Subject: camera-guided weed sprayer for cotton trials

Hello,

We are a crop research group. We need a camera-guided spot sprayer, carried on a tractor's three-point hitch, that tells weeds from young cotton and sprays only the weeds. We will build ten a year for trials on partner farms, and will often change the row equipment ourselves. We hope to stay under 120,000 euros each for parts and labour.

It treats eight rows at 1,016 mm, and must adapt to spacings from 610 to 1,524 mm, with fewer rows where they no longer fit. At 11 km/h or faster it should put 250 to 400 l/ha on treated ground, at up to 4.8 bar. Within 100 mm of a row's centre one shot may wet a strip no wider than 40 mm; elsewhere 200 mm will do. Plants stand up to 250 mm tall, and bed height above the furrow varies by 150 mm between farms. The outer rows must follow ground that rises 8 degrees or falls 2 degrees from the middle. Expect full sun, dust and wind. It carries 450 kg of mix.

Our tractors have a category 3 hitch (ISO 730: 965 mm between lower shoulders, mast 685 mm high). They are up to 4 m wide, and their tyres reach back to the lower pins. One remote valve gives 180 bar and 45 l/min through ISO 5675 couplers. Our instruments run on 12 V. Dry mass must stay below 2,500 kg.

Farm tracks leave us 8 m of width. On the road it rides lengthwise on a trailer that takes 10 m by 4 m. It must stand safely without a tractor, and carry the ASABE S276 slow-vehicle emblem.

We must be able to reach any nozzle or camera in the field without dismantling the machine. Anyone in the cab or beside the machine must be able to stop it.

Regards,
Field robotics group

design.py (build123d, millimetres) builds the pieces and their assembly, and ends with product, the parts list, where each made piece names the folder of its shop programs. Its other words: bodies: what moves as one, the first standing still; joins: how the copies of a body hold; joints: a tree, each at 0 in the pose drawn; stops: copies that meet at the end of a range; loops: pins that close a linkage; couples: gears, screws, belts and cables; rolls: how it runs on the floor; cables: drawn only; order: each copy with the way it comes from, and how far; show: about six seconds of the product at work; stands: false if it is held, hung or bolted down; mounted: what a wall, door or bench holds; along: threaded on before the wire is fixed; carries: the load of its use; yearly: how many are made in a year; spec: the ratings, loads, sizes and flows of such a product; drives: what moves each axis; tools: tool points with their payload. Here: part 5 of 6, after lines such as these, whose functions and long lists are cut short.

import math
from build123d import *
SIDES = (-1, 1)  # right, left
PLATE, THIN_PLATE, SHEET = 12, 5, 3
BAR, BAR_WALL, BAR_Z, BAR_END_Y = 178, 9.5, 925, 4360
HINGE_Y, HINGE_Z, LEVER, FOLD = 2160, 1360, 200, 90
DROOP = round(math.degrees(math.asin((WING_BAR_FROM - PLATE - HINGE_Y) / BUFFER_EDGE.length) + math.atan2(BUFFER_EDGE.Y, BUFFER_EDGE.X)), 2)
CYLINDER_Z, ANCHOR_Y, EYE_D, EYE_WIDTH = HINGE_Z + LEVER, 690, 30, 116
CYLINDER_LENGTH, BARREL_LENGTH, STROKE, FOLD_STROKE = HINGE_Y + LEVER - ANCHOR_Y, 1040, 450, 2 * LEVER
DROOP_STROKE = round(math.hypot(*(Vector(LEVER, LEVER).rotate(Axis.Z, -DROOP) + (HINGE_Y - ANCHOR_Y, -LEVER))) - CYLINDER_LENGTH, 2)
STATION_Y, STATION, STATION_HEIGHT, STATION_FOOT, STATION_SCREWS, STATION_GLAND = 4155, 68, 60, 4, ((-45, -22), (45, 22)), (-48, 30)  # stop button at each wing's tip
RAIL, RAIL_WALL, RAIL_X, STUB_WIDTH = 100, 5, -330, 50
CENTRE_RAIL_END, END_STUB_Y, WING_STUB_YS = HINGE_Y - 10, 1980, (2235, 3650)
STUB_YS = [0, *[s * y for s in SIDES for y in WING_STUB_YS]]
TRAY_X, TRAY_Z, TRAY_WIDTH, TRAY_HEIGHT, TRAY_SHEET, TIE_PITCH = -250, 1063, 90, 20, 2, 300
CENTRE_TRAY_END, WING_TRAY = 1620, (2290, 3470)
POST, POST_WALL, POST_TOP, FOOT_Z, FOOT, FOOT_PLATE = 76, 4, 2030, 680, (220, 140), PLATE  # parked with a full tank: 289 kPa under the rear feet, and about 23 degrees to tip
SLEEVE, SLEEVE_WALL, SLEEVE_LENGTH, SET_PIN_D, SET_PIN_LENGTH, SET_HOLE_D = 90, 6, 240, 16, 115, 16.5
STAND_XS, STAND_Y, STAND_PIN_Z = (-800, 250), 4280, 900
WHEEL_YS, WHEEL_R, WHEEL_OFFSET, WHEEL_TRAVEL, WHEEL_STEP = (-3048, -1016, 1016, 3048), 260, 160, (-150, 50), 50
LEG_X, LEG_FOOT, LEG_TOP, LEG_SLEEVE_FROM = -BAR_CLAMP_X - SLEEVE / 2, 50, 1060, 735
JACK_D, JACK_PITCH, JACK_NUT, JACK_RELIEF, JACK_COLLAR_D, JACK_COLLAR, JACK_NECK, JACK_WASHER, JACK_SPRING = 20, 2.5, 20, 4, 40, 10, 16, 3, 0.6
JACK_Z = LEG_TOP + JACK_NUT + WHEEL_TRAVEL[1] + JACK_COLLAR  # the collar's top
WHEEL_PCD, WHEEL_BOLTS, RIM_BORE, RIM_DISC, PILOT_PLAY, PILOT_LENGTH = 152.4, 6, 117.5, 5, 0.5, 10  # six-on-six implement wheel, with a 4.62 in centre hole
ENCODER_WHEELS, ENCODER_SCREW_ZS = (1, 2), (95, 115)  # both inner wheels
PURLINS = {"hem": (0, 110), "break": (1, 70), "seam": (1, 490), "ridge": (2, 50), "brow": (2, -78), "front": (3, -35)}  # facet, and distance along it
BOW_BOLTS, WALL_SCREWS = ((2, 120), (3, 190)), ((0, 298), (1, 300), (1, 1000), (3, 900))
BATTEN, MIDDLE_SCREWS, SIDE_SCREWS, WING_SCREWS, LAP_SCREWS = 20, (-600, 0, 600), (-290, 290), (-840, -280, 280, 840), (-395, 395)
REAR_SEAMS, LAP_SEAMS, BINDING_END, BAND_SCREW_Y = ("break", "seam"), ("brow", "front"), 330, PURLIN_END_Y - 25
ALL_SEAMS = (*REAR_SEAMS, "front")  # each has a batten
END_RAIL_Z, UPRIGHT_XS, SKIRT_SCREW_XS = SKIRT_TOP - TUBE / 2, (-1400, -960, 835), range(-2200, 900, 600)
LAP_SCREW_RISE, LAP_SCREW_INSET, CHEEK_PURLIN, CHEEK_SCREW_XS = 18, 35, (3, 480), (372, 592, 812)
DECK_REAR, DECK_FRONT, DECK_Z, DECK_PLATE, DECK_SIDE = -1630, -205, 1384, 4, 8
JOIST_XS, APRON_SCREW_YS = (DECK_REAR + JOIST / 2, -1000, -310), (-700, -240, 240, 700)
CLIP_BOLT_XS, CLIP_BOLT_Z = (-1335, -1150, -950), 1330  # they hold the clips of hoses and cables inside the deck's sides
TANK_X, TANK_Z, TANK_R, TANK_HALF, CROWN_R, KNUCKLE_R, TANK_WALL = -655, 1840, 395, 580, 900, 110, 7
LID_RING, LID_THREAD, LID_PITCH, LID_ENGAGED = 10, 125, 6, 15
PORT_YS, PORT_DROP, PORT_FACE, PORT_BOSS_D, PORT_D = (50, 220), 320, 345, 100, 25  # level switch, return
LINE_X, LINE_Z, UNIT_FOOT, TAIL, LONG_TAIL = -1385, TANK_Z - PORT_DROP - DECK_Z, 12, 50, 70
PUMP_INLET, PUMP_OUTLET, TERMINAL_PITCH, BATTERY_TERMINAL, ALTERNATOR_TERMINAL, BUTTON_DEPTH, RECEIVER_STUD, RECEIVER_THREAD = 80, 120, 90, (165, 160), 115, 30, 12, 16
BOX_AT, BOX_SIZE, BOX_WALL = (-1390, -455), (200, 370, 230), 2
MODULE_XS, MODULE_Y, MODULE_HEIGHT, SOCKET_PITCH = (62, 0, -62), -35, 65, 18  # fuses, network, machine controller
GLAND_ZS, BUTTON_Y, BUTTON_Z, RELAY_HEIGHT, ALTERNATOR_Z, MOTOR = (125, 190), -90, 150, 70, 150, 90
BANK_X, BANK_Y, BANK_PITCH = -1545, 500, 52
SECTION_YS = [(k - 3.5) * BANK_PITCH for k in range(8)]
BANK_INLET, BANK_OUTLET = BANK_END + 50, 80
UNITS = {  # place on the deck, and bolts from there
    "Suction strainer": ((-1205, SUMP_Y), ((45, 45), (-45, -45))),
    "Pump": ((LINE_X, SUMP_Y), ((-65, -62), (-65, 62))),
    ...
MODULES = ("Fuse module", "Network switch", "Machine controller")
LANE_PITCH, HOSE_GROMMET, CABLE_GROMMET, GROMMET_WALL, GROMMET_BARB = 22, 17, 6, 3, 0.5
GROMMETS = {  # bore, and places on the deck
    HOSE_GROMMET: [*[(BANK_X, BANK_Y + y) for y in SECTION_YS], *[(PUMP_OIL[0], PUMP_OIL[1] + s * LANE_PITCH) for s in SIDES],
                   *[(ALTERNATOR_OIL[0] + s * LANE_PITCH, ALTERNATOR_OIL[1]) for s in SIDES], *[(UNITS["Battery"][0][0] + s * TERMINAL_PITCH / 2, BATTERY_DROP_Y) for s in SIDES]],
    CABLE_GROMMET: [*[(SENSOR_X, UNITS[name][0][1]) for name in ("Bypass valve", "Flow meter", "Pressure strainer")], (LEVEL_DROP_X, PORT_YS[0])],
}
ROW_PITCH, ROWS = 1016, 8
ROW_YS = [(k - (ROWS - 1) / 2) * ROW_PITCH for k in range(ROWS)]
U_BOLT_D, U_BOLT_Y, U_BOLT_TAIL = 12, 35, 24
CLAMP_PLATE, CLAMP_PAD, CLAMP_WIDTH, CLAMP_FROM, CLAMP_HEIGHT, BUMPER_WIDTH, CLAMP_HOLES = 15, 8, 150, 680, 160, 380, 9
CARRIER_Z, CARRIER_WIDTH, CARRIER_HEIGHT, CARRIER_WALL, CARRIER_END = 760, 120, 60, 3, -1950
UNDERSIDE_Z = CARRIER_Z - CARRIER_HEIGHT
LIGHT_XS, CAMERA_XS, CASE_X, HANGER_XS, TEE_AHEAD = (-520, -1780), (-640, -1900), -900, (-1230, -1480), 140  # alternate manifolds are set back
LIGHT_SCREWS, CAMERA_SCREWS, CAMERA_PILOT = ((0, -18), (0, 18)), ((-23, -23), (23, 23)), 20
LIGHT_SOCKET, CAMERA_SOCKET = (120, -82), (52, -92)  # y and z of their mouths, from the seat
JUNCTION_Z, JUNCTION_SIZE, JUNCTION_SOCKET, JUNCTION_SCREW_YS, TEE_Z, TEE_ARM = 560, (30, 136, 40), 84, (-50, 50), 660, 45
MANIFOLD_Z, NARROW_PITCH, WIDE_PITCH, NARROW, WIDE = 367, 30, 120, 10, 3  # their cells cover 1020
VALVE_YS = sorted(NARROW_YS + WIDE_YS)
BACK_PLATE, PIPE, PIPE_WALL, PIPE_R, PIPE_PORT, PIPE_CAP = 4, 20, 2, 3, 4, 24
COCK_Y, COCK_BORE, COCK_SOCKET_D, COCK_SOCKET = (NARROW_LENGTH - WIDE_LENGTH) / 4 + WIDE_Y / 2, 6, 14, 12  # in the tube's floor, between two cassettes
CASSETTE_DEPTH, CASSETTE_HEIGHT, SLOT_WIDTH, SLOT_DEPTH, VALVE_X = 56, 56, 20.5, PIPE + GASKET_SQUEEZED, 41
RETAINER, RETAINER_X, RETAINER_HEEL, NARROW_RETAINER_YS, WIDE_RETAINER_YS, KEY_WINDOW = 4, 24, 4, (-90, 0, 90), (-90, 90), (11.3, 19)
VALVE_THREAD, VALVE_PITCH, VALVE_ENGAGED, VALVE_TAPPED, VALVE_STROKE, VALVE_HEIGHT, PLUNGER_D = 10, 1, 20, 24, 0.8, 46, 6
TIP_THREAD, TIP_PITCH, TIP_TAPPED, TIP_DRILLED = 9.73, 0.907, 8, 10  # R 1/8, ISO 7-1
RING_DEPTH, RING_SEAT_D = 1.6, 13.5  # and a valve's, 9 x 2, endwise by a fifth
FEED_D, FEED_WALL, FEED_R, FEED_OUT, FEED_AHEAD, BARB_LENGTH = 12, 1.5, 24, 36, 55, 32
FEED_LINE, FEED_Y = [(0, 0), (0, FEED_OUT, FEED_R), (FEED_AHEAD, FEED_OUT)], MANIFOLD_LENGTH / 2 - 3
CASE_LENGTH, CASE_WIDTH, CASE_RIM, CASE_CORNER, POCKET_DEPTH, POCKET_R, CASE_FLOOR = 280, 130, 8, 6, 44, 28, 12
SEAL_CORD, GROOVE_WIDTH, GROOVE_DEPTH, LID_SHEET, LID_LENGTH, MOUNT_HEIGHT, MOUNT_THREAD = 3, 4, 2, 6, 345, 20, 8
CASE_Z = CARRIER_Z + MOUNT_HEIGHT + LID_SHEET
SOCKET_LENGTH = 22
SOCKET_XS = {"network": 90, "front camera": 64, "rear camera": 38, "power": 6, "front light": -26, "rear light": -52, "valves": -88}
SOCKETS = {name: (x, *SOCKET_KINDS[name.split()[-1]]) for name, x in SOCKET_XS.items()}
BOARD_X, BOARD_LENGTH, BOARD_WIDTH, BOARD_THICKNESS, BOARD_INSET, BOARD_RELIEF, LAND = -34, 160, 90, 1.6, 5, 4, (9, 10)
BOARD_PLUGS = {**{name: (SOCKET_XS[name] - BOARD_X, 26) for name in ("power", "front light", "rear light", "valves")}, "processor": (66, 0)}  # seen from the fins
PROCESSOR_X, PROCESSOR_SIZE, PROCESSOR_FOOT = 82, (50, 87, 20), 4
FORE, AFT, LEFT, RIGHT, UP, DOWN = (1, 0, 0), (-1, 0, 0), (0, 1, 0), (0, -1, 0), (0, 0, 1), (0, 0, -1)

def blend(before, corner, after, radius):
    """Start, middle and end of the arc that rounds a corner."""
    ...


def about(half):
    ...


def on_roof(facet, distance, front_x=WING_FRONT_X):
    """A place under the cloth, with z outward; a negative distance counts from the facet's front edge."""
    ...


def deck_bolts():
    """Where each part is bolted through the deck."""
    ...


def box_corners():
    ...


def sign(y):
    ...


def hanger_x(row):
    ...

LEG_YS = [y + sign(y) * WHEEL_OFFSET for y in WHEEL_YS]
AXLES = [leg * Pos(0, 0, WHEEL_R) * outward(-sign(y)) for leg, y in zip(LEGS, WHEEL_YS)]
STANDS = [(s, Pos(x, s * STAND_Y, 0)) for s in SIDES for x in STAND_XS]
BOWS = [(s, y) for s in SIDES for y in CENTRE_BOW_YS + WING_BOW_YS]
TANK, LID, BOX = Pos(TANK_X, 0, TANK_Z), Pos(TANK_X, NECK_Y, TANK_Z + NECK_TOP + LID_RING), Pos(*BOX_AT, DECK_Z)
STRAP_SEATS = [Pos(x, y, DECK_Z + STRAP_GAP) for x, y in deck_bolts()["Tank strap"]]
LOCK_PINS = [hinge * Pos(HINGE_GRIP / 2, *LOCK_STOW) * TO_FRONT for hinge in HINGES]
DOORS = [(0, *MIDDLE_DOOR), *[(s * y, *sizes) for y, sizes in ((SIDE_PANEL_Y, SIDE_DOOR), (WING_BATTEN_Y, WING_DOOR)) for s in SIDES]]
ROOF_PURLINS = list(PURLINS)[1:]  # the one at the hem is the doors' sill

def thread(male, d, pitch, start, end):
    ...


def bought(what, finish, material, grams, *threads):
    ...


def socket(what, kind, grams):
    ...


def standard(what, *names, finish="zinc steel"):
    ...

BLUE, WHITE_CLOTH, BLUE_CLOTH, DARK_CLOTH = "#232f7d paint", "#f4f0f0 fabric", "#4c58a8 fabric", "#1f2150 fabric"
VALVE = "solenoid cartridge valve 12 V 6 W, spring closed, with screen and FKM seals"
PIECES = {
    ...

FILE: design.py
    "Power box": bought("steel enclosure 200 x 370 x 230 with glands", BLUE, "steel", 5600,
                        thread(False, 22, 1.5, (-BOX_SIZE[0] / 2, BUTTON_Y, BUTTON_Z), (BOX_WALL - BOX_SIZE[0] / 2, BUTTON_Y, BUTTON_Z)),  # for the button's back nut
                        *[thread(False, 5, 0.8, (x, y, BOX_SIZE[2]), (x, y, BOX_SIZE[2] - 15)) for x, y in box_corners()]),
    "Power box lid": bought("enclosure cover 200 x 370 with foamed seal", BLUE, "steel", 1700,
                            thread(False, RECEIVER_THREAD, 1, (MODULE_XS[2], MODULE_Y, SHEET), (MODULE_XS[2], MODULE_Y, 0))),  # for the receiver's back nut
    "Fuse module": bought("sealed fuse module 12 V, 200 A main fuse and eleven ways of 20 A", "black plastic", "plastic", 900),
    "Network switch": bought("Ethernet switch, ten M12 ports, 12 V 8 W", "black paint", "aluminium", 900),
    "Machine controller": bought("CAN machine controller 12 V 5 W, with valve and relay outputs", "black paint", "aluminium", 800),
    "Stop relay": bought("safety contactor 12 V 200 A", "black plastic", "plastic", 450),
    "Stop button": bought("emergency stop button 22 mm, two break contacts", "red plastic", "plastic", 60, thread(True, 22, 1.5, (0, 0, 0), (0, 0, -12))),
    "Button box": bought("push-button box for one 22 mm button, IP66, with gland", BLUE, "aluminium", 320,
                         thread(False, 22, 1.5, (0, 0, STATION_HEIGHT), (0, 0, STATION_HEIGHT - 4))),  # for the button's back nut
    "Satellite receiver": bought("GNSS receiver 12 V 1 W", "#232f7d plastic", "plastic", 150, thread(True, RECEIVER_THREAD, 1, (0, 0, 0), (0, 0, -12))),
    "Fan tip": bought("flat-fan nozzle 30 degrees, size 02, R 1/8", "stainless steel", "stainless steel", 13, thread(True, TIP_THREAD, TIP_PITCH, (0, 0, -0.5), (0, 0, TIP_TAPPED - 1.5))),
    "Hose barb": bought("weld-on hose barb 12", "stainless steel", "stainless steel 304", 13),
    "Drain socket": bought("weld-on socket Rp 1/8", "stainless steel", "stainless steel 304", 9, thread(False, TIP_THREAD, TIP_PITCH, (0, 0, -COCK_SOCKET), (0, 0, TIP_TAPPED - COCK_SOCKET))),
    "Drain cock": bought("angle ball cock R 1/8 with hose tail 8, 16 bar, FKM seals", "stainless steel", "stainless steel", 35,
                         thread(True, TIP_THREAD, TIP_PITCH, (0, 0, 0), (0, 0, TIP_TAPPED - 1.5))),
    "Valve": bought(VALVE, "black plastic", "stainless steel", 85, thread(True, VALVE_THREAD, VALVE_PITCH, (0, 0, -RING_DEPTH), (0, 0, -VALVE_ENGAGED))),
    "Plunger": bought(VALVE, "stainless steel", "stainless steel", 8),
    "Valve junction": bought("sealed junction block, 16 two-pin ways, 12 V 10 A", "black plastic", "plastic", 260,
                             *[thread(False, 5, 0.8, (0, y, 0), (-12, y, 0)) for y in JUNCTION_SCREW_YS]),
    "Hose tee": bought("hose tee 12 with stand-off", "black plastic", "PP", 45, thread(False, 5, 0.8, (0, 0, 0), (0, 0, -12))),
    "Camera": bought("global-shutter colour camera with lens, IP67, 12 V 4 W", "black paint", "aluminium", 700,
                     *[thread(False, 5, 0.8, (x, y, 0), (x, y, -12)) for x, y in CAMERA_SCREWS]),
    "Light bar": bought("LED bar 360 mm, IP67, 12 V 24 W", "aluminium", "aluminium", 1100, *[thread(False, 5, 0.8, (x, y, 0), (x, y, -12)) for x, y in LIGHT_SCREWS]),
    "Rubber mount": bought("anti-vibration mount 20 x 20, M6 female at both ends", "black rubber", "rubber NR", 20,  # its two tapped steel plates are drawn as one with it
                           thread(False, 6, 1, (0, 0, 0), (0, 0, MOUNT_THREAD)), thread(False, 6, 1, (0, 0, MOUNT_HEIGHT), (0, 0, MOUNT_HEIGHT - MOUNT_THREAD))),
    "Case seal": bought("closed-cell silicone sponge ring 230 x 3", "black rubber", "foam", 3),
    "Nozzle seal": {"bought": "ORING 8.5x2", "finish": "black rubber", "material": "rubber FKM"},
    # No plug fits a socket of another kind.
    "Network socket": socket("M12 X-coded, 8 poles, screened", "network", 25),
    "Camera socket": socket("M12 A-coded, 12 poles, screened", "camera", 25),
    "Light socket": socket("M12 T-coded, 4 poles of 12 A", "light", 25),
    "Power socket": socket("M23, 6 poles of 28 A for 4 mm2", "power", 70),
    "Valve socket": socket("M27, 26 poles of 8 A", "valves", 95),
    "Processor": bought("embedded graphics processor module with carrier, 12 V 15 W", "black paint", "aluminium", 150),
    # Screws that go into tapped metal, inserts or captive nuts have a locking patch; loose nuts have a nylon insert or a pin.
    **standard("ISO4762 M3x8", "Board screw", finish="stainless steel"),
    **standard("ISO4762 M3x10", "Processor screw", finish="stainless steel"),
    **standard("ISO4762 M4x10", "Lid screw", finish="stainless steel"),
    **standard("ISO4762 M4x12", "Encoder screw", "Apron screw", finish="stainless steel"),
    **standard("ISO4762 M5x12", "Box screw", "Button box screw", "Junction screw", "Carrier screw", "Cassette screw", "Retainer screw", finish="stainless steel"),
    **standard("ISO4762 M5x16", "Manifold screw", finish="stainless steel"),
    **standard("ISO7380 M5x10", "Handle screw", finish="stainless steel"),
    **standard("ISO4762 M6x10", "Mount screw", finish="stainless steel"),
    **standard("ISO4762 M6x12", "Ear screw", finish="stainless steel"),
    **standard("ISO4762 M6x16", "Case screw", finish="stainless steel"),
    **standard("ISO4762 M8x140", "Block bolt"),
    **standard("ISO4017 M8x16", "Hanger bolt", "Clip bolt"),
    **standard("ISO4017 M8x20", "Keeper bolt", "Pin bolt", "Cradle bolt", "Triangle bolt"),
    **standard("ISO4017 M8x25", "Deck bolt"),
    **standard("ISO4017 M8x50", "Bow bolt", "Strut bolt"),
    **standard("ISO4017 M8x100", "Strap bolt"),
    **standard("ISO4017 M16x240", "Stand bolt"),
    **standard("INSERT M5x10", "Cassette insert", "Retainer insert", finish="brass"),
    **standard("ISO7040 M8", "Bow nut", "Strut nut"),
    **standard("ISO7040 M12", "Clamp nut"),
    **standard("ISO7040 M16", "Stand nut", "Toolbar nut"),
    **standard("DIN137 M16", "Wave washer"),
    **standard("TAPPING 4.8x13", "Middle screw", "Side screw", "Wing screw", "Skirt screw", finish="stainless steel"),
}


# Bodies, joins and joints

def copy(name, k=0):
    return f"{name}-{k + 1}"


def copies(name, count, lot=0):
    """The copies of one lot, where each row, wheel or side has that many."""
    return [copy(name, lot * count + k) for k in range(count)]


def lot_of(counts, lot):
    return [name for piece, count in counts.items() for name in copies(piece, count, lot)]


def joined(how, host, *guests):
    return [[guest, host, how] for guest in guests]


def put(names, way=UP, travel=100, **more):
    return {"put": [names] if isinstance(names, str) else list(names), **({} if "path" in more else {"from": list(way), "travel": travel}), **more}


def group(name, *steps):
    return {"group": name, "steps": list(steps)}


def section_of(y):
    return "frame" if abs(y) < HINGE_Y else WINGS[y > 0]


def row_travel(k):
    """How far a row slides each way, and what meets there: a U-bolt and a stub, or its clamp plate and the next row's."""
    y, room, ends = ROW_YS[k], (STUB_WIDTH + U_BOLT_D) / 2 + U_BOLT_Y, []
    stubs = list(zip(copies("Rail stub", len(STUB_YS)) + copies("End stub", 2), [*STUB_YS, *about(END_STUB_Y)]))
    for s, bolt in zip(SIDES, copies("U-bolt", 2, k)):
        ahead = [(abs(place - y) - room, [bolt, name]) for name, place in stubs if s * (place - y) > 0]
        ahead += [(abs(place - y) - BUMPER_WIDTH, [copy("Clamp plate", k), copy("Clamp plate", n)]) for n, place in enumerate(ROW_YS) if s * (place - y) > 0]
        ends.append(min(ahead))
    return [s * way for s, (way, _) in zip(SIDES, ends)], [pair for _, pair in ends]


def nozzles_of(k):
    """From right to left."""
    wide = copies("Wide nozzle", 2 * WIDE, k)
    return wide[:WIDE] + copies("Narrow nozzle", NARROW, k) + wide[WIDE:]


def encoder_of(k, piece, count=1):
    return copies(piece, count, ENCODER_WHEELS.index(k)) if k in ENCODER_WHEELS else []


def wing_stubs(h):
    return copies("Rail stub", len(STUB_YS))[1 + 2 * h:3 + 2 * h]


def laps_of(h):
    return [f"{HANDS[h]} {end} lap-1" for end in ("rear", "front")]


def strut_copies(piece, h, on_wing):
    """Each side has two struts on the centre section, and then two on the wing. Their spacers follow those of the bows."""
    return copies(piece, 4 if piece == "Strut gusset" else 2, 2 * h + on_wing + len(BOWS) * (piece == "Bow spacer"))


WINGS, HANDS = ("right wing", "left wing"), ("Right", "Left")
VALVES = len(VALVE_YS)
SOCKET_PIECES = {"Network socket": 1, "Camera socket": 2, "Light socket": 2, "Power socket": 1, "Valve socket": 1}

ROW_PIECES = {
    "Clamp plate": 1, "Row carrier": 1, "U-bolt": 2, "Clamp nut": 4, "Manifold hanger": 1, "Hanger head": 1, "Hanger bolt": 4, "Manifold plate": 1, "Manifold tube": 1,
    "Tube cap": 2, "Feed tube": 2, "Hose barb": 2, "Manifold gasket": 1, "Narrow cassette": 1, "Wide cassette": 2, "Cassette insert": 12, "Cassette screw": 8, "Manifold screw": 4,
    "Narrow nozzle": NARROW, "Wide nozzle": 2 * WIDE, "Fan tip": 2 * WIDE, "Nozzle seal": VALVES, "Narrow retainer": 1, "Wide retainer": 2, "Retainer insert": 7, "Retainer screw": 7,
    "Valve": VALVES, "Valve junction": 1, "Junction screw": 2, "Hose tee": 1, "Camera": 2, "Light bar": 2, "Carrier screw": 9, "Controller case": 1, "Case seal": 1,
    "Controller lid": 1, "Case screw": 4, "Rubber mount": 4, "Ear screw": 4, "Mount screw": 4, **SOCKET_PIECES, "Valve driver board": 1, "Board screw": 4, "Processor": 1, "Processor screw": 4,
    "Clamp pad": 1, "Drain socket": 1, "Drain cock": 1,
}
LAP_SKIRTS = {"Rear lap skirt": 1, "Front lap skirt": 1, "Cheek skirt": 1}
WING_PIECES = {
    "Wing toolbar": 1, "Wing lug": 2, "Hinge boss": 1, "Grease nipple": 1, "Hinge bush": 2, "Hinge shim": 2, "Wing rail": 1, "Wing tray": 1, "Stand plate": 2, "Rear stand arm": 1,
    "Front stand arm": 1, "Stand bolt": 4, "Stand nut": 4, "Wing bow": 3, "Wing purlin": len(ROOF_PURLINS), "Wing sill": 1, "End rail": 1, "Rear upright": 1, "Middle upright": 1,
    "Front upright": 1, "Edge band": 1, "Wing rear skirt": 1, "Wing front skirt": 1, "End wall": 1, "Wall binding": 1, "End skirt": 1, "Wall strap": 2, "Buckle": 2, "Wing batten": 3,
    "Skirt batten": 1, "Wing screw": 3 * len(WING_SCREWS), "Wall screw": len(WALL_SCREWS), "Skirt screw": len(SKIRT_SCREW_XS), "Wing door": 1, "Button box": 1, "Button box screw": 2,
    "Wall stud": 1, "End plate": 2, "Lug web": 1, "Wing rib": 1, "Wing cheek": 1, "Cheek purlin": 1, "Cheek upright": 1, **LAP_SKIRTS, "Lap skirt screw": 4, "Cheek screw": len(CHEEK_SCREW_XS),
}
DOOR_PIECES = {"Door lug": 2, "Rivet nut": 2, "Thumb screw": 2, "Door handle": 2, "Handle screw": 4}
DOOR_NAMES = ["Middle door-1", *copies("Side door", 2), *copies("Wing door", 2)]
CLAMP_PIECES = {"Wheel plate": 1, "Leg sleeve": 1, "Jack cap": 1, "Thrust washer": 1, "Wave washer": 1, "Toolbar U-bolt": 2, "Toolbar nut": 4}
JACK_PIECES = {"Jack screw": 1, "Jack stop": 1, "Jack head": 1, "Head pin": 1}
LEG_PIECES = {"Wheel leg": 1, "Jack nut": 1, "Spindle": 1, "Bearing cone": 2, "Spindle washer": 1, "Spindle nut": 1, "Split pin": 1}
WHEEL_PIECES = {"Hub": 1, "Bearing cup": 2, "Hub seal": 1, "Hub cap": 1, "Rim": 1, "Tyre": 1, "Wheel bolt": WHEEL_BOLTS}
STAND_PIECES = {"Stand post": 1, "Stand foot": 1, "Post cap": 1}

bodies, joins, joints, stops, loops, couples, drives = {"frame": ["Centre toolbar-1"]}, [], [], [], [], [], []

# Centre frame: MAG fillet welds
centre_stubs, centre_brackets = ["Rail stub-1", *copies("End stub", 2)], ["Bow bracket-1", "Bow bracket-5", *copies("Deck side", 2)]
joists, deck_nuts = ["Rear joist-1", *copies("Deck joist", 2)], copies("Deck nut", sum(map(len, deck_bolts().values())))
grommets = copies("Hose grommet", len(GROMMETS[HOSE_GROMMET])) + copies("Cable grommet", len(GROMMETS[CABLE_GROMMET]))
joins += joined("weld", "Centre toolbar-1", "Mast-1", *copies("Lower hitch plate", 4), *copies("Hinge ear", 4), "Rail stub-1", *centre_brackets)
joins += [join for h in (0, 1) for piece in ("Hinge yoke", "Ear web") for join in joined("weld", copy(piece, h), "Centre toolbar-1", *copies("Hinge ear", 2, h))]
joins += [["End stub-1", "Hinge ear-1", "weld"], ["End stub-2", "Hinge ear-3", "weld"]]
joins += [join for h in (0, 1) for join in joined("weld", copy("Centre tray", h), *centre_brackets[h::2])] + [[*copies("Centre tray", 2), "weld"]]
joins += joined("weld", "Mast-1", "End plate-5", *copies("Top hitch plate", 2)) + joined("weld", "Cylinder beam-1", "End plate-5", *copies("Anchor plate", 4))
joins += joined("weld", "Centre rail-1", *centre_stubs) + joined("weld", "Deck plate-1", *joists) + joined("press", "Deck plate-1", *deck_nuts)
joins += [join for h in (0, 1) for join in joined("weld", copy("Deck brace", h), "Centre toolbar-1", joists[-1], copy("Deck side", h))]
joins += [join for side in copies("Deck side", 2) for join in joined("weld", side, *joists)]
joins += [[copy("Linch pin", k), pin, "clamp"] for k, pin in enumerate([*copies("Lower hitch pin", 2), "Top hitch pin-1", *copies("Lock pin", 2)])]  # its spring ring holds it
joins += joined("snap", "Deck plate-1", *grommets) + [join for k in range(2) for join in joined("weld", copy("Tank strap", k), *copies("Strap foot", 2, k))]
joins += joined("weld", "Cradle-1", *copies("Saddle", 2)) + [[copy("Saddle pad", k), copy("Saddle", k), "weld"] for k in range(2)]
joins += [join for k in range(4) for join in joined("weld", copy("Stop gusset", k), "Cradle-1", copy("Saddle", k // 2), copy("Stop plate", k // 2))]
joins += [[copy("Stop pad", k), copy("Stop plate", k), "glue"] for k in range(2)] + [["Emblem facing-1", "Warning triangle-1", "glue"]]
joins += joined("weld", "Tank-1", "Tank outlet-1", "Level switch-1", "Tank return-1", "Lid ring-1")  # spin welds
joins += [["Hitch skirt-1", "Hitch curtain-1", "sew"]] + joined("sew", "Centre rear skirt-1", "Middle panel-1", *copies("Side panel", 2))
for k, (sill, purlin_name) in enumerate([("Long sill-1", "Long purlin-1")] * 3 + [(copy("Wing sill", h), copy("Wing purlin", h * len(ROOF_PURLINS))) for h in (0, 1)]):
    joins += joined("crimp", sill, *copies("Rivet nut", 2, k)) + joined("weld", purlin_name, *copies("Door lug", 2, k))

for h, (s, wing, hand) in enumerate(zip(SIDES, WINGS, HANDS)):
    toolbar, stubs, wing_bows, panel = copy("Wing toolbar", h), wing_stubs(h), copies("Wing bow", 3, h), f"{hand} wing panel-1"
    welded_on, (rear_sheet, front_sheet) = [*stubs, *copies("Bow bracket", 4, h)[1:]], laps_of(h)
    centre_bows, purlins = copies("Centre bow", 2, h), [copy("Wing sill", h), *copies("Wing purlin", len(ROOF_PURLINS), h)]
    centre_purlins = ["Long sill-1", *copies("Long purlin", 2), copy("Short purlin", h), *copies("Hitch purlin", 2, h)]
    stand_sleeves, uprights = copies("Sleeve", 2, h), lot_of({"Rear upright": 1, "Middle upright": 1, "Front upright": 1}, h)
    bodies[wing] = [*lot_of(WING_PIECES, h), *welded_on, *stand_sleeves, *lot_of(CLAMP_PIECES, 3 * h), panel, *laps_of(h), *lot_of(DOOR_PIECES, 3 + h), copy("Stop button", 1 + h),
                    *[name for piece in ("Bow strut", "Strut gusset", "Bow spacer", "Strut bolt", "Strut nut") for name in strut_copies(piece, h, True)], copy("Jack flap", 2 * h + 1),
                    *[name for piece in ("Bow spacer", "Bow bolt", "Bow nut") for name in copies(piece, 10, h)[4:]], copy("Cylinder pin", 2 * h), copy("Pin bolt", 2 * h)]
    bodies[f"{wing} barrel"], bodies[f"{wing} rod"] = [copy("Cylinder barrel", h)], [copy("Cylinder rod", h)]
    joins += joined("weld", toolbar, *welded_on, *copies("End plate", 2, h), *copies("Wing lug", 2, h)) + joined("weld", copy("Wing rail", h), *stubs)
    joins += joined("weld", copy("Lug web", h), toolbar, *copies("Wing lug", 2, h))
    joins += joined("weld", copy("Wing tray", h), *copies("Bow bracket", 4, h)[1:3])
    joins += joined("weld", copy("Hinge boss", h), *copies("Wing lug", 2, h)) + joined("press", copy("Hinge boss", h), *copies("Hinge bush", 2, h))
    for arm, plate, stand_sleeve in zip(("Rear stand arm", "Front stand arm"), copies("Stand plate", 2, h), stand_sleeves):
        joins += joined("weld", copy(arm, h), plate, stand_sleeve)
    # Hood frames: TIG welds
    joins += [join for name in wing_bows for join in joined("weld", name, *purlins)] + [join for name in centre_bows for join in joined("weld", name, *centre_purlins)]
    joins += joined("weld", copy("Centre rib", h), *centre_purlins[:-1]) + joined("weld", copy("Wing rib", h), *purlins[:-1], rear_sheet)
    joins += joined("weld", copy("Wing cheek", h), purlins[-1], copy("Cheek purlin", h), copy("Cheek upright", h), front_sheet)
    joins += joined("weld", copy("Cheek purlin", h), wing_bows[0], copy("Cheek upright", h))
    for k, name in enumerate(centre_bows + wing_bows[:-1], 4 * h):
        joins += [join for plate in copies("Strut gusset", 2, k) for join in joined("weld", plate, name, copy("Bow strut", k))]
        joins += joined("weld", copy("Bow strut", k), copy("Bow spacer", 2 * len(BOWS) + k))
    joins += [join for k, name in enumerate(centre_bows + wing_bows) for join in joined("weld", name, *copies("Bow spacer", 2, 5 * h + k))]
    joins += joined("weld", wing_bows[-1], copy("End rail", h), *uprights) + joined("weld", copy("End rail", h), *uprights)
    joins += joined("sew", panel, *lot_of({"Edge band": 1, "Wing rear skirt": 1, "Wing front skirt": 1}, h), copy("Jack flap", 2 * h + 1))
    joins += joined("sew", copy("Side panel", h), f"{hand} wide band-1", f"{hand} narrow band-1", copy("Side front skirt", h), copy("Jack flap", 2 * h))
    joins += joined("sew", "Middle panel-1", f"{hand} narrow band-1")
    joins += [join for tape, skirt in zip(copies("Hem tape", 2, h), ("Centre rear skirt-1", copy("Side front skirt", h))) for join in joined("sew", tape, f"{hand} wide band-1", skirt)]
    joins += joined("sew", copy("End wall", h), copy("Wall binding", h), copy("End skirt", h), *copies("Wall strap", 2, h)) + joined("crimp", copy("End wall", h), copy("Wall stud", h))
    joins += [[name, cloth, "glue"] for name, cloth in zip(copies("Buckle", 2, h), (copy("Wall strap", 2 * h + 1), copy("End wall", h)))]
    eye, axis = [0, s * (HINGE_Y + LEVER), CYLINDER_Z], [s, 0, 0]
    joints += [
        {"name": f"{wing} fold", "type": "hinge", "on": "frame", "moves": wing, "at": [0, s * HINGE_Y, HINGE_Z], "axis": axis, "range": [-DROOP, FOLD]},
        {"name": f"{wing} eye", "type": "hinge", "on": wing, "moves": f"{wing} barrel", "at": eye, "axis": axis},
        {"name": f"{wing} stroke", "type": "slide", "on": f"{wing} barrel", "moves": f"{wing} rod", "at": eye, "axis": [0, s, 0], "range": [-DROOP_STROKE, FOLD_STROKE]},
    ]
    bodies[f"{wing} lock pin"] = [copy("Lock pin", h), copy("Lock shim", h), copy("Linch pin", 3 + h)]
    joints.append({"name": f"{wing} lock pin", "type": "hinge", "on": "frame", "moves": f"{wing} lock pin", "at": list(LOCK_PINS[h].position), "axis": axis})
    loops.append({"between": [f"{wing} rod", "frame"], "at": [0, s * ANCHOR_Y, CYLINDER_Z], "axis": axis})
    stops.append({"joint": f"{wing} fold", "at": -DROOP, "between": [copy("Wing buffer", h), copy("End plate", 2 * h)]})
    # In work the float valve is open, and the wing rides on its own gauge wheel, from 3 degrees below level to 10 above. The cylinder has 40 mm of stroke left at the buffer.
    # 4770 mm2 of annulus on a lever of 200 mm: 105 bar working, 180 bar at the relief valve. Lowering is relieved at 100 bar, which spares ears and toolbar on the stop.
    drives.append({"joint": f"{wing} fold", "by": [copy("Cylinder barrel", h), copy("Cylinder rod", h)], "rated": 10000, "peak": 17000, "speed": 6, "brake": True})

for k, y in enumerate(WHEEL_YS):
    name = f"leg {k + 1}"
    bodies[name] = lot_of(LEG_PIECES, k) + encoder_of(k, "Encoder head") + encoder_of(k, "Encoder screw", 2)
    bodies[f"wheel {k + 1}"] = lot_of(WHEEL_PIECES, k) + encoder_of(k, "Encoder ring")
    bodies[f"jack {k + 1}"] = lot_of(JACK_PIECES, k)
    joins += joined("weld", copy("Wheel leg", k), copy("Jack nut", k), copy("Spindle", k)) + joined("weld", copy("Leg sleeve", k), copy("Wheel plate", k), copy("Jack cap", k))
    joins += joined("press", copy("Jack screw", k), copy("Jack stop", k), copy("Head pin", k))
    joins += joined("press", copy("Hub", k), *copies("Bearing cup", 2, k), copy("Hub seal", k), copy("Hub cap", k)) + joined("glue", copy("Hub", k), *encoder_of(k, "Encoder ring"))
    upright_axis = {"on": section_of(y), "at": [LEG_X, LEG_YS[k], JACK_Z], "axis": UP}
    joints += [  # a 24 mm socket turns the jack from above: 17 N m under a wing's weight
        {"name": f"jack {k + 1}", "type": "hinge", "moves": f"jack {k + 1}", "range": [-360 * z / JACK_PITCH for z in WHEEL_TRAVEL[::-1]], **upright_axis,
         "holds_by": [copy("Wave washer", k), copy("Jack head", k)]},
        {"name": f"{name} height", "type": "slide", "moves": name, "range": list(WHEEL_TRAVEL), **upright_axis},
    ]
    couples.append({"follows": f"{name} height", "drive": f"jack {k + 1}", "ratio": -JACK_PITCH / 360, "between": [copy("Jack nut", k), copy("Jack screw", k)]})
    stops += [{"joint": f"{name} height", "at": at, "between": [copy("Jack nut", k), copy(piece, k)]} for at, piece in zip(WHEEL_TRAVEL, ("Jack stop", "Jack screw"))]
    joints.append({"name": f"wheel {k + 1}", "type": "hinge", "on": name, "moves": f"wheel {k + 1}", "at": [LEG_X, y, WHEEL_R], "axis": LEFT})

for k, (s, place) in enumerate(STANDS):
    name, lift = f"stand {k + 1}", STAND_PIN_Z - SLEEVE_LENGTH / 2 - FOOT_Z - FOOT_PLATE
    bodies[name] = lot_of(STAND_PIECES, k)
    joins += joined("weld", copy("Stand post", k), copy("Stand foot", k), copy("Post cap", k))
    bodies[f"{name} pin"], at_sleeve = [copy("Setting pin", k)], {"type": "slide", "on": WINGS[s > 0], "at": [place.position.X, s * STAND_Y, STAND_PIN_Z], "comes_out": True}
    joints += [
        {"name": f"{name} pin", "moves": f"{name} pin", "axis": [0, s, 0], "range": [0, SET_PIN_LENGTH + 5], **at_sleeve},
        {"name": f"{name} height", "moves": name, "axis": UP, "range": [WHEEL_TRAVEL[0] - FOOT_Z, lift], **at_sleeve, "after": {f"{name} pin": SET_PIN_LENGTH - SLEEVE_WALL},
         "holds_by": [copy("Setting pin", k), copy("Stand post", k)]},
    ]
    stops.append({"joint": f"{name} height", "at": lift, "between": [copy("Stand foot", k), copy("Sleeve", k)]})

# Row spacings of 610 to 1524 mm can be set. A row that has to pass a stub or a hinge is unbolted and hung in the next bay, and one that has to stand over it is hung by the
# outer holes of its clamp plate. Above 1016 mm the rows that the hood has no room for come off, and the gauge wheels are clamped over the new furrows.
# A row's range is that within its present bay, with its neighbour at rest
for k, y in enumerate(ROW_YS):
    name, (travel, pairs) = f"row {k + 1}", row_travel(k)
    rail = "Centre rail-1" if section_of(y) == "frame" else copy("Wing rail", y > 0)
    bodies[name] = lot_of(ROW_PIECES, k)
    joins += [[copy("Row carrier", k), copy("Clamp plate", k), "weld"], [copy("Manifold gasket", k), copy("Manifold tube", k), "glue"]]  # the gasket is self-adhesive
    joins += [[copy("Case seal", k), copy("Controller case", k), "glue"]]  # so that it stays in its groove when the lid is off
    joins += [[copy("Hanger head", k), copy("Manifold hanger", k), "weld"], [copy("Manifold plate", k), copy("Manifold tube", k), "weld"]]  # TIG: a fillet, and four plug welds
    joins += [[name, tube, "weld"] for name, tube in zip(copies("Hose barb", 2, k), copies("Feed tube", 2, k))] + joined("weld", copy("Manifold tube", k), copy("Drain socket", k))
    for piece, on_narrow, on_wide in (("Cassette insert", 4, 4), ("Retainer insert", len(NARROW_RETAINER_YS), len(WIDE_RETAINER_YS))):  # heat-set
        hosts = [copy("Narrow cassette", k)] * on_narrow + [name for name in copies("Wide cassette", 2, k) for _ in range(on_wide)]
        joins += [[name, host, "press"] for name, host in zip(copies(piece, len(hosts), k), hosts)]
    joins += [join for cap, tube in zip(copies("Tube cap", 2, k), copies("Feed tube", 2, k)) for join in joined("weld", cap, copy("Manifold tube", k), tube)]  # TIG, tight
    joints.append({"name": f"{name} spacing", "type": "slide", "on": section_of(y), "moves": name, "at": [RAIL_X, y, BAR_Z], "axis": LEFT, "range": travel,
                   "holds_by": [copy("Clamp pad", k), rail]})
    stops += [{"joint": f"{name} spacing", "at": at, "between": pair} for at, pair in zip(travel, pairs)]
    for n, v in enumerate(VALVE_YS):
        valve_name, pair = f"valve {k + 1}-{n + 1}", [copy(piece, k * VALVES + n) for piece in ("Valve", "Plunger")]
        bodies[valve_name] = pair[1:]
        joints.append({"name": valve_name, "type": "slide", "on": name, "moves": valve_name, "at": [hanger_x(k) - BACK_PLATE - VALVE_X, y + v, MANIFOLD_Z], "axis": UP, "range": [0, VALVE_STROKE]})
        drives.append({"joint": valve_name, "by": pair, "rated": 6, "peak": 9, "speed": 160})

bodies["lid"] = ["Tank lid-1", "Lid handle-1", *copies("Lid screw", 4)]
joints.append({"name": "lid", "type": "screw", "on": "frame", "moves": "lid", "at": list(LID.position), "axis": UP, "pitch": LID_PITCH, "range": [0, 360 * LID_ENGAGED / LID_PITCH],
               "comes_out": True, "holds_by": ["Tank lid-1", "Lid ring-1"]})

bodies["impeller"] = ["Impeller-1"]
joints.append({"name": "pump", "type": "hinge", "on": "frame", "moves": "impeller", "at": [*UNITS["Pump"][0], DECK_Z + LINE_Z], "axis": FORE})
drives.append({"joint": "pump", "by": ["Pump-1", "Impeller-1"], "rated": 5, "peak": 9, "speed": 27000})


# Order of assembly

def both_ways(names, way, travel, **more):
    """The first half of the copies comes against the way, the second half along it."""
    half = len(names) // 2
    return [put(names[:half], -Vector(way), travel, **more), put(names[half:], way, travel, **more)]


def roof_normal(seam):
    return tuple(Plane(on_roof(*PURLINS[seam])).z_dir)


def batten_steps(batten_names, screw_names, seams):
    each = len(screw_names) // len(seams)
    return [*[put(name, roof_normal(seam), 60) for name, seam in zip(batten_names, seams)],
            *[put(screw_names[k * each:(k + 1) * each], roof_normal(seam), 60) for k, seam in enumerate(seams)]]


def down_the_roof():
    return tuple(-Plane(on_roof(*PURLINS["break"])).x_dir)


def door_frame_steps(*doors):
    lugs, nuts = ([name for k in doors for name in copies(piece, 2, k)] for piece in ("Door lug", "Rivet nut"))
    return [put(lugs, down_the_roof(), 30), put(nuts, roof_normal("hem"), 30)]


def door_steps(k):
    name, out = f"door {k + 1}", roof_normal("hem")
    return [group(name, put(DOOR_NAMES[k]), put(copies("Door handle", 2, k), out, 20), put(copies("Handle screw", 4, k), -Vector(out), 30)),
            put("@" + name, down_the_roof(), 700), put(copies("Thumb screw", 2, k), out, 30)]


def bow_bolt_steps(h, bolts):
    way = (0, SIDES[h], 0)
    return [put(copies("Bow bolt", 10, h)[bolts], way, 70), put(copies("Bow nut", 10, h)[bolts], -Vector(way), 30)]


def strut_steps(on_wing, *hs):
    struts, spacers = ([name for h in hs for name in strut_copies(piece, h, on_wing)] for piece in ("Bow strut", "Bow spacer"))
    return [put(struts, DOWN, 200), put(spacers, LEFT, 40), put([name for h in hs for name in strut_copies("Strut gusset", h, on_wing)], DOWN, 200)]


def strut_bolt_steps(h, on_wing):
    way = Vector(0, SIDES[h], 0)
    return [put(strut_copies("Strut bolt", h, on_wing), way, 70), put(strut_copies("Strut nut", h, on_wing), -way, 30)]


def deck_bolts_of(name):
    every = [part for part, places in deck_bolts().items() for _ in places]
    return [copy("Deck bolt", k) for k, part in enumerate(every) if part == name]


def bolted_down(name, *more, bolts=None):
    return [put([copy(name), *more], UP, 900), put(bolts or deck_bolts_of(name), UP, 40)]


def wing_steps(h):
    s, wing = SIDES[h], WINGS[h]
    out, pin_way = (0, s, 0), (s, 0, 0)
    return [
        group(wing, put(copy("Wing toolbar", h)), *both_ways(copies("End plate", 2, h), out, 100), put(copy("Lug web", h)),
              *both_ways(copies("Wing lug", 2, h), FORE, 100), put(copy("Hinge boss", h), FORE, 250),
              put(wing_stubs(h), AFT, 200), put(copy("Wing rail", h), AFT), put(copies("Bow bracket", 4, h)[1:], UP, 300), put(copy("Wing tray", h), out, 2000),
              *both_ways(copies("Hinge bush", 2, h), FORE, 70), put(copy("Grease nipple", h), out, 30)),
        put(copy("Wing buffer", h), out, 60), put("@" + wing, out, 400), put(copies("Hinge shim", 2, h), UP, 150), put(copy("Hinge pin", h), pin_way, 250), put(copy("Keeper bolt", h), pin_way, 40),
    ]


def wheel_steps(k):
    inward, name = (0, -sign(WHEEL_YS[k]), 0), f"gauge wheel {k + 1}"
    back, encoder = -Vector(inward), k in ENCODER_WHEELS
    inner, outer = ([copy("Bearing cup", n), copy("Bearing cone", n)] for n in (2 * k, 2 * k + 1))
    return [
        group(f"clamp {k + 1}", put(copy("Wheel plate", k)), put(copy("Leg sleeve", k), AFT), put(copy("Jack cap", k), UP, 30)),
        put(f"@clamp {k + 1}", DOWN, 300), put(copies("Toolbar U-bolt", 2, k), FORE, 260), put(copies("Toolbar nut", 4, k), AFT, 40),
        group(f"hub {k + 1}", put(copy("Hub", k)), put(inner, back, 60), put(outer, inward, 60), put(copy("Hub seal", k), back, 30), *[put(encoder_of(k, "Encoder ring"), back, 30)] * encoder),
        group(name, put(copy("Wheel leg", k)), put(copy("Spindle", k), inward), put(copy("Jack nut", k), UP, 30), put(copy("Jack screw", k), UP, 260),
              put(copy("Jack stop", k), LEFT, 70), put(copy("Thrust washer", k), UP, 60),
              *[put(encoder_of(k, "Encoder head"), inward, 250), put(encoder_of(k, "Encoder screw", 2), inward, 30)] * encoder,
              put(f"@hub {k + 1}", inward, 160), put(copy("Spindle washer", k), inward, 60), put(copy("Spindle nut", k), inward, 60),
              put(copy("Split pin", k), tuple(Plane(AXLES[k]).y_dir), 80), put(copy("Hub cap", k), inward, 60),
              put([copy("Rim", k), copy("Tyre", k)], inward, 200), put(copies("Wheel bolt", WHEEL_BOLTS, k), inward, 130)),
        put("@" + name, DOWN, 700), put(copy("Wave washer", k), UP, 40), put(copy("Jack head", k), UP, 40), put(copy("Head pin", k), LEFT, 40),
    ]


def row_steps(k):
    def of(piece):
        return copies(piece, ROW_PIECES[piece], k)

    row = f"row {k + 1}"
    return [
        group(f"{row} tube", put(of("Manifold tube")), *both_ways(of("Tube cap"), LEFT, 20), *both_ways(of("Feed tube"), LEFT, 30), put(of("Hose barb"), FORE, 20),
              put(of("Drain socket"), DOWN, 20), put(of("Manifold plate"), FORE, 30), put(of("Drain cock"), DOWN, 30)),
        group(f"{row} cassettes", put(of("Narrow cassette") + of("Wide cassette")), put(of("Cassette insert"), FORE, 20), put(of("Retainer insert"), DOWN, 20)),
        group(f"{row} nozzles", put(nozzles_of(k)), put(of("Fan tip"), DOWN, 20), put(of("Nozzle seal"), UP, 30)),
        group(f"{row} manifold", put(of("Manifold hanger")), put(of("Hanger head"), UP, 20), put(f"@{row} tube", AFT, 120), put(of("Manifold gasket"), AFT, 30),
              put(f"@{row} cassettes", AFT, 40), put(of("Manifold screw") + of("Cassette screw"), FORE, 90), put(f"@{row} nozzles", DOWN, 30),
              put(of("Narrow retainer") + of("Wide retainer"), DOWN, 20), put(of("Retainer screw"), DOWN, 30), put(of("Valve") + copies("Plunger", VALVES, k), UP, 40),
              put(of("Valve junction"), AFT, 80), put(of("Junction screw"), FORE, 90)),
        group(f"{row} controller", put(of("Controller case")), put(lot_of(SOCKET_PIECES, k), LEFT, 20), put(of("Valve driver board") + of("Processor"), DOWN, 60),
              put(of("Board screw") + of("Processor screw"), DOWN, 60), put(of("Case seal"), DOWN, 10), put(of("Controller lid"), DOWN, 20), put(of("Case screw"), DOWN, 30),
              put(of("Rubber mount"), DOWN, 30), put(of("Ear screw"), UP, 90)),
        group(row, put(of("Clamp plate")), put(of("Row carrier"), AFT), put(f"@{row} manifold", DOWN), put(of("Camera") + of("Light bar") + of("Hose tee"), DOWN),
              put(of("Hanger bolt") + of("Carrier screw"), UP, 90), put(f"@{row} controller", UP, 30), put(of("Mount screw"), DOWN, 90)),
        put(of("U-bolt"), path=[[150, 0, 0], [0, 0, -500]]), put(of("Clamp pad"), AFT), put("@" + row, AFT, 1400), put(of("Clamp nut"), AFT, 40),
    ]


def wing_frame_steps(h):
    s, wing = SIDES[h], WINGS[h]
    out, purlins = Vector(0, s, 0), [copy("Wing sill", h), *copies("Wing purlin", len(ROOF_PURLINS), h)]
    rear_skirt_name, front_skirt_name, cheek_skirt_name = lot_of(LAP_SKIRTS, h)
    return [
        group(f"{wing} hood frame", put(copy("End rail", h)), put(lot_of({"Rear upright": 1, "Middle upright": 1, "Front upright": 1}, h)), put(copy("Wing bow", 3 * h + 2)),
              *[put(name, roof_normal(seam), 60) for name, seam in zip(purlins, PURLINS)], put(copies("Wing bow", 3, h)[:2], DOWN, 300),
              put(copies("Bow spacer", 10, h)[4:], out, 40), *strut_steps(True, h), *door_frame_steps(3 + h),
              put(copy("Cheek purlin", h), roof_normal("front"), 60), put(copy("Cheek upright", h), DOWN), put([copy("Wing rib", h), copy("Wing cheek", h)], -out, 30), put(laps_of(h), -out, 30),
              put([rear_skirt_name, front_skirt_name], DOWN), put(copies("Lap skirt screw", 4, h), AFT, 20),
              put(cheek_skirt_name, DOWN), put(copies("Cheek screw", len(CHEEK_SCREW_XS), h), -out, 20)),
        put(f"@{wing} hood frame", path=[[0, s * 330, 0], [0, 0, 1500]]), *bow_bolt_steps(h, slice(4, 8)), *strut_bolt_steps(h, True),
    ]


def wing_hood_steps(h):
    s, wing, hand = SIDES[h], WINGS[h], HANDS[h]
    out = (0, s, 0)
    return [
        group(f"{wing} wall", put(copy("End wall", h)), put([copy("Wall binding", h), copy("End skirt", h), *copies("Wall strap", 2, h)], out, 20),
              put([*copies("Buckle", 2, h), copy("Wall stud", h)], out, 20)),
        put(f"@{wing} wall", out, 400), *bow_bolt_steps(h, slice(8, 10)), put(copies("Wall screw", len(WALL_SCREWS), h), out, 30),
        put(copy("Skirt batten", h), out, 30), put(copies("Skirt screw", len(SKIRT_SCREW_XS), h), out, 30),
        group(f"{wing} cover", put(f"{hand} wing panel-1"), put([copy("Edge band", h), copy("Jack flap", 2 * h + 1)]), put(copy("Wing rear skirt", h), DOWN),
              put(copy("Wing front skirt", h), AFT, 30)),
        put(f"@{wing} cover", UP, 1700), *batten_steps(copies("Wing batten", 3, h), copies("Wing screw", 3 * len(WING_SCREWS), h), ALL_SEAMS),
        put(copy("Button box", h)), put(copies("Button box screw", 2, h), UP, 80), put(copy("Stop button", 1 + h), UP, 50),
    ]


def cylinder_steps(h):
    way = (SIDES[h], 0, 0)
    return [put([copy("Cylinder barrel", h), copy("Cylinder rod", h)], UP, 300), put(copies("Cylinder pin", 2, h), way, 200), put(copies("Pin bolt", 2, h), way, 40),
            put(copy("Lock pin", h), way, 260), put(copy("Lock shim", h), -Vector(way), 50)]


def stand_steps(h):
    steps = []
    for k, arm, way in zip((2 * h, 2 * h + 1), ("Rear stand arm", "Front stand arm"), (AFT, FORE)):
        steps += [
            group(f"post {k + 1}", put(copy("Stand post", k)), put(copy("Stand foot", k), DOWN), put(copy("Post cap", k))),
            group(f"stand {k + 1}", put(copy("Stand plate", k)), put(copy(arm, h), way), put(copy("Sleeve", k), way), put(f"@post {k + 1}", DOWN, 1400),
                  put(copy("Setting pin", k), (0, SIDES[h], 0), SLEEVE + 30)),
            put(f"@stand {k + 1}", way, 200),
        ]
    return steps + [put(copies("Stand bolt", 4, h), AFT, 260), put(copies("Stand nut", 4, h), FORE, 50)]


order = [
    put("Centre toolbar-1"), put(copies("Ear web", 2)), put(copies("Lower hitch plate", 4), FORE, 300),
    put("Mast-1"), put("End plate-5"), put("Cylinder beam-1"), put(copies("Top hitch plate", 2), FORE),
    put(["Anchor plate-1", "Anchor plate-3", "Hinge ear-1", "Hinge ear-3"], AFT, 200), put(["Anchor plate-2", "Anchor plate-4", "Hinge ear-2", "Hinge ear-4"], FORE, 200),
    *both_ways(copies("Hinge yoke", 2), LEFT, 200), put(centre_stubs, AFT, 200), put("Centre rail-1", AFT), put(centre_brackets, UP, 800), *both_ways(copies("Centre tray", 2), LEFT, 2200),
    put(joists, UP, 400), put(copies("Deck brace", 2), UP, 500), group("deck", put("Deck plate-1"), put(deck_nuts, DOWN, 20)), put("@deck", UP, 400),
    put(grommets, UP, 20),
    *wing_steps(0), *wing_steps(1),
    *[step for k in range(len(WHEEL_YS)) for step in wheel_steps(k)],
    *[step for k in sorted(range(len(ROW_YS)), key=hanger_x, reverse=True) for step in row_steps(k)],  # the rows whose manifolds are set back come last
    *wing_frame_steps(0), *wing_frame_steps(1),
    group("centre hood frame", put(copies("Centre bow", 4)), put([name for h in (0, 1) for name in copies("Bow spacer", 10, h)[:4]], LEFT, 40),
          *[put(name, roof_normal(seam), 60) for name, seam in zip(["Long sill-1", *copies("Long purlin", 2)], PURLINS)],
          put(copies("Short purlin", 2), roof_normal("ridge"), 60), *[put(copies("Hitch purlin", 4)[k::2], roof_normal(seam), 60) for k, seam in enumerate(LAP_SEAMS)],
          *both_ways(copies("Centre rib", 2), LEFT, 30), *strut_steps(False, 0, 1), *door_frame_steps(0, 1, 2)),
    put("@centre hood frame", UP, 1500), *bow_bolt_steps(0, slice(0, 4)), *bow_bolt_steps(1, slice(0, 4)), *strut_bolt_steps(0, False), *strut_bolt_steps(1, False),
    *wing_hood_steps(0), *wing_hood_steps(1),
    group("centre cover", put("Middle panel-1"), put(copies("Side panel", 2)), put([f"{hand} {band} band-1" for hand in HANDS for band in ("wide", "narrow")]), put(copies("Jack flap", 4)[::2]),
          put(copies("Hem tape", 4)[::2], DOWN), put(copies("Hem tape", 4)[1::2], AFT, 30), put("Centre rear skirt-1", DOWN), put(copies("Side front skirt", 2), AFT, 30)),
    put("@centre cover", UP, 1700), *batten_steps(copies("Middle batten", 2), copies("Middle screw", 6), REAR_SEAMS),
    *[step for h in (0, 1) for step in batten_steps(copies("Side batten", 3, h), copies("Side screw", 6, h), ALL_SEAMS)],
    group("hitch curtain", put("Hitch curtain-1"), put("Hitch skirt-1", AFT, 30)), put("@hitch curtain", FORE, 800),
    *[put([name for h in (0, 1) for name in copies("Lap screw", 2, 2 * h + k)] + copies("Curtain screw", 4, k), roof_normal(seam), 40) for k, seam in enumerate(LAP_SEAMS)],
    *[put(copies("Band screw", 2, k), roof_normal(seam), 40) for k, seam in enumerate(PURLINS)], *both_ways(copies("Clip bolt", 2 * len(CLIP_BOLT_XS)), LEFT, 30),
    *cylinder_steps(0), *cylinder_steps(1), put("Hydraulic block-1", path=[[-15, 0, 0], [0, 0, 500]]), put(copies("Block bolt", 4), AFT, 160),
    *both_ways(copies("Lower hitch pin", 2), LEFT, 160), put("Top hitch pin-1", LEFT, 160), put(copies("Linch pin", 5), UP, 80),
    group("cradle", put("Cradle-1"), put(copies("Saddle", 2), UP, 250), put(copies("Stop gusset", 4), UP, 250), put(copies("Saddle pad", 2), UP, 250),
          put(copies("Stop plate", 2), UP, 250), put(copies("Stop pad", 2), UP, 250)),
    put("@cradle", UP, 400), put(copies("Cradle bolt", 4), UP, 250),
    group("tank", put("Tank-1"), put("Tank outlet-1", DOWN, 30), put(["Level switch-1", "Tank return-1"], AFT, 100), put("Lid ring-1", UP, 30)),
    put("@tank", UP, 600),
    *[step for k in range(2) for step in (group(f"strap {k + 1}", put(copy("Tank strap", k)), put(copies("Strap foot", 2, k), DOWN, 20)), put(f"@strap {k + 1}", UP, 1000))],
    *[put(copies(piece, len(STRAP_SEATS)), UP, 110) for piece in ("Strap spacer", "Strap spring", "Strap washer", "Strap bolt")],
    group("lid", put("Tank lid-1"), put("Lid handle-1"), put(copies("Lid screw", 4), UP, 90)), put("@lid", UP, 40),
    *bolted_down("Warning triangle", bolts=copies("Triangle bolt", 2)), put("Emblem facing-1", AFT, 60), *bolted_down("Suction strainer"), *bolted_down("Pump", "Impeller-1"),
    *[step for name in ("Accumulator", "Bypass valve", "Flow meter", "Pressure strainer", "Section valves", "Alternator", "Battery") for step in bolted_down(name)],
    put("Power box-1", UP, 900), *[step for name in (*MODULES, "Stop relay") for step in bolted_down(name)], put("Stop button-1", AFT, 50),
    put("Power box lid-1", UP, 900), put(copies("Box screw", 4), UP, 40), put("Satellite receiver-1", UP, 40),
    put("Deck apron-1", AFT, 200), put("Apron batten-1", AFT, 60), put(copies("Apron screw", len(APRON_SCREW_YS)), AFT, 60),
    put("Fill coupler-1", AFT, 300), put(deck_bolts_of("Fill coupler"), UP, 40),
    *stand_steps(0), *stand_steps(1), *[step for k in range(len(DOORS)) for step in door_steps(k)],
]


# Cables and hoses
# Their plugs, the ties on the trays and the stainless clip at each end of a hose are left out

HOSE_D, OIL_D, LINE_D, SUCTION_D, BATTERY_D, POWER_D, DATA_D, SENSOR_D, LEAD_D, CABLE_BEND = 16, 16, 23, 40, 14, 10, 6, 5, 3, 3.4
BLACK, RED, YELLOW, GREEN = "black rubber", "#c02830 rubber", "#e8c030 rubber", "#207860 rubber"
LANE_X, HOSE_Z, NETWORK_Z, POWER_Z, DROP_X, BESIDE = TRAY_X + 35, 1072, 1092, 1108, -450, 130
LOOP_SAG, BELLY, BELLY_Z, DROP_Z, LOOM_Z, OIL_Z, BATTERY_Z = 330, 350, 870, 950, 690, 1165, 1230
CAMERA_LANE, LIGHT_LANE, PORT_X = (110, CARRIER_Z - 40), (LIGHT_SOCKET[0], CARRIER_Z - 20), TANK_X - PORT_FACE - TAIL
UNDER_DECK, LINE_LEVEL, MODULE_TOP = DECK_Z - DECK_PLATE, DECK_Z + LINE_Z, DECK_Z + BOX_WALL + MODULE_HEIGHT
(FUSE_X, SWITCH_X, CONTROL_X), MODULES_Y = (BOX_AT[0] + x for x in MODULE_XS), BOX_AT[1] + MODULE_Y


def stop_at(body, point, way):
    return [body, [round(v, 2) for v in point], [round(v, 4) for v in Vector(way).normalized()]]


def run(body, d, *corners):
    """Points of a run that is clipped to one body, with its corners rounded."""
    points = [Vector(corner) for corner in corners]
    through = [stop_at(body, points[0], points[1] - points[0])]
    for before, corner, after in zip(points, points[1:], points[2:]):
        start, middle, end = blend(before, corner, after, CABLE_BEND * d)
        through += [stop_at(body, start, corner - before), stop_at(body, middle, end - start), stop_at(body, end, after - corner)]
    return through + [stop_at(body, points[-1], points[-1] - points[-2])]


def cable(d, finish, *runs):
    """Between two runs the cable hangs free."""
    return {"d": d, "finish": finish, "through": [point for points in runs for point in points]}


def laid(d, finish, *corners, on="frame", origin=(0, 0, 0)):
    return cable(d, finish, run(on, d, *[Vector(origin) + corner for corner in corners]))


def bridge(d, finish, start, end, level, **more):
    """Up or down from a socket, across at one height, and into another."""
    return laid(d, finish, start, (*start[:2], level), (*end[:2], level), end, **more)


def way_of(k):
    """Socket of a module, and valve of the bank, in such an order that the trunks don't cross."""
    return (len(ROW_YS) // 2 - 1 - k) % len(ROW_YS)


def socket_y(way):
    return MODULES_Y + (way - (ROWS - 1) / 2) * SOCKET_PITCH


def hinge_loop(s, x, level):
    return [stop_at("frame", (x, s * y, z), (0, s, 0)) for y, z in (((CENTRE_TRAY_END + END_STUB_Y) / 2, level - LOOP_SAG), (END_STUB_Y, level))]


def trunk(k, d, finish, source, level, offset, *on_row):
    """From the deck along the tray, by a hanging loop past the hinge, and down from the middle of the row's travel, with a belly of slack."""
    y, s = ROW_YS[k], sign(ROW_YS[k])
    x, leave = LANE_X - LANE_PITCH * round((3.5 * ROW_PITCH - abs(y)) / ROW_PITCH), y + sum(row_travel(k)[0]) / 2 + offset
    start, drop = [source, (*source[:2], level), (x, source[1], level)], [(x, leave, level), (DROP_X, leave, level), (DROP_X, leave, DROP_Z)]
    if section_of(y) == "frame":
        runs = [run("frame", d, *start, *drop)]
    else:
        runs = [run("frame", d, *start, (x, s * CENTRE_TRAY_END, level)), hinge_loop(s, x, level), run(section_of(y), d, (x, s * WING_TRAY[0], level), *drop)]
    belly = (DROP_X + on_row[0][0]) / 2, (leave + y + on_row[0][1]) / 2 + sign(offset) * BELLY, BELLY_Z - offset / 4
    return cable(d, finish, *runs, [stop_at(section_of(y), belly, AFT)], run(f"row {k + 1}", d, *[Vector(0, y, 0) + corner for corner in on_row]))

def row_cables(k):
    on_row, in_case = {"on": f"row {k + 1}", "origin": (0, ROW_YS[k], 0)}, {"on": f"row {k + 1}", "origin": (CASE_X, ROW_YS[k], CASE_Z)}
    tee_x, junction_x, valve_x = hanger_x(k) + TEE_AHEAD, hanger_x(k) - JUNCTION_SIZE[0] / 2, hanger_x(k) - BACK_PLATE - VALVE_X
    feed_x, feed_y, way = hanger_x(k) - BACK_PLATE - PIPE / 2 + FEED_AHEAD + BARB_LENGTH, FEED_Y + FEED_OUT, way_of(k)
    hose_x, wall, under = CASE_X + CASE_LENGTH / 2, CASE_WIDTH / 2 - CASE_RIM, POCKET_DEPTH - PROCESSOR_SIZE[2]
    camera_z, valve_top = UNDERSIDE_Z + CAMERA_SOCKET[1], MANIFOLD_Z + CASSETTE_HEIGHT / 2 + VALVE_HEIGHT

    def plug(name, y, *zs):
        """From a socket of the case out to a lane beside the carrier."""
        x, _, level = Vector(CASE_X, 0, CASE_Z) + inside(name)
        return [(x, CASE_WIDTH / 2 + SOCKET_LENGTH, level), *[(x, y, z) for z in (level, *zs)]]

    def inside(name, y=wall):
        return SOCKET_XS[name], y, SOCKETS[name][-1]

    def on_board(name):
        return BOARD_X + BOARD_PLUGS[name][0], BOARD_PLUGS[name][1], POCKET_DEPTH - BOARD_THICKNESS

    return [
        trunk(k, HOSE_D, YELLOW, (BANK_X, BANK_Y + SECTION_YS[way], LINE_LEVEL - BANK_OUTLET), HOSE_Z, -80,
              (hose_x, -BESIDE, CASE_Z), (hose_x, -BESIDE, TEE_Z), (hose_x, 0, TEE_Z), (tee_x + TEE_ARM, 0, TEE_Z)),
        trunk(k, POWER_D, RED, (FUSE_X, socket_y(way), UNDER_DECK), POWER_Z, 80, *plug("power", BESIDE)[::-1]),
        trunk(k, DATA_D, GREEN, (SWITCH_X, socket_y(way), UNDER_DECK), NETWORK_Z, 95, *plug("network", BESIDE)[::-1]),
        *[laid(HOSE_D, YELLOW, (tee_x, s * TEE_ARM, TEE_Z), (tee_x, s * BESIDE, TEE_Z), (tee_x, s * feed_y, MANIFOLD_Z + 110), (tee_x, s * feed_y, MANIFOLD_Z),
               (feed_x, s * feed_y, MANIFOLD_Z), **on_row) for s in SIDES],
        *[laid(DATA_D, GREEN, *plug(f"{end} camera", *CAMERA_LANE), (x, *CAMERA_LANE), (x, CAMERA_LANE[0], camera_z), (x, CAMERA_SOCKET[0], camera_z), **on_row)
          for end, x in zip(("front", "rear"), CAMERA_XS)],
        *[laid(DATA_D, BLACK, *plug(f"{end} light", *LIGHT_LANE), (x, *LIGHT_LANE), (x, LIGHT_SOCKET[0], UNDERSIDE_Z + LIGHT_SOCKET[1]), **on_row) for end, x in zip(("front", "rear"), LIGHT_XS)],
        laid(POWER_D, BLACK, *plug("valves", BESIDE + 5, LOOM_Z), (junction_x, BESIDE + 5, LOOM_Z), (junction_x, BESIDE + 5, JUNCTION_Z), (junction_x, JUNCTION_SOCKET, JUNCTION_Z), **on_row),
        *[bridge(LEAD_D, BLACK, (junction_x, 8 * (n - (VALVES - 1) / 2), JUNCTION_Z - JUNCTION_SIZE[2] / 2), (valve_x, y, valve_top), valve_top + 20 + abs(y) / 8, **on_row)
          for n, y in enumerate(VALVE_YS)],
        *[laid(SENSOR_D, RED, inside(name), inside(name, BOARD_PLUGS[name][1]), on_board(name), **in_case) for name in ("power", "front light", "rear light", "valves")],
        *[laid(LEAD_D, GREEN, inside(name), inside(name, y), (PROCESSOR_X + x, y, SOCKETS[name][-1]), (PROCESSOR_X + x, y, under), **in_case)
          for name, x, y in (("network", -15, 30), ("front camera", 10, 10), ("rear camera", 0, -10))],
        laid(LEAD_D, RED, on_board("processor"), (*on_board("processor")[:2], under + 4), (PROCESSOR_X - PROCESSOR_SIZE[0] / 2, 0, under + 4), **in_case),
    ]
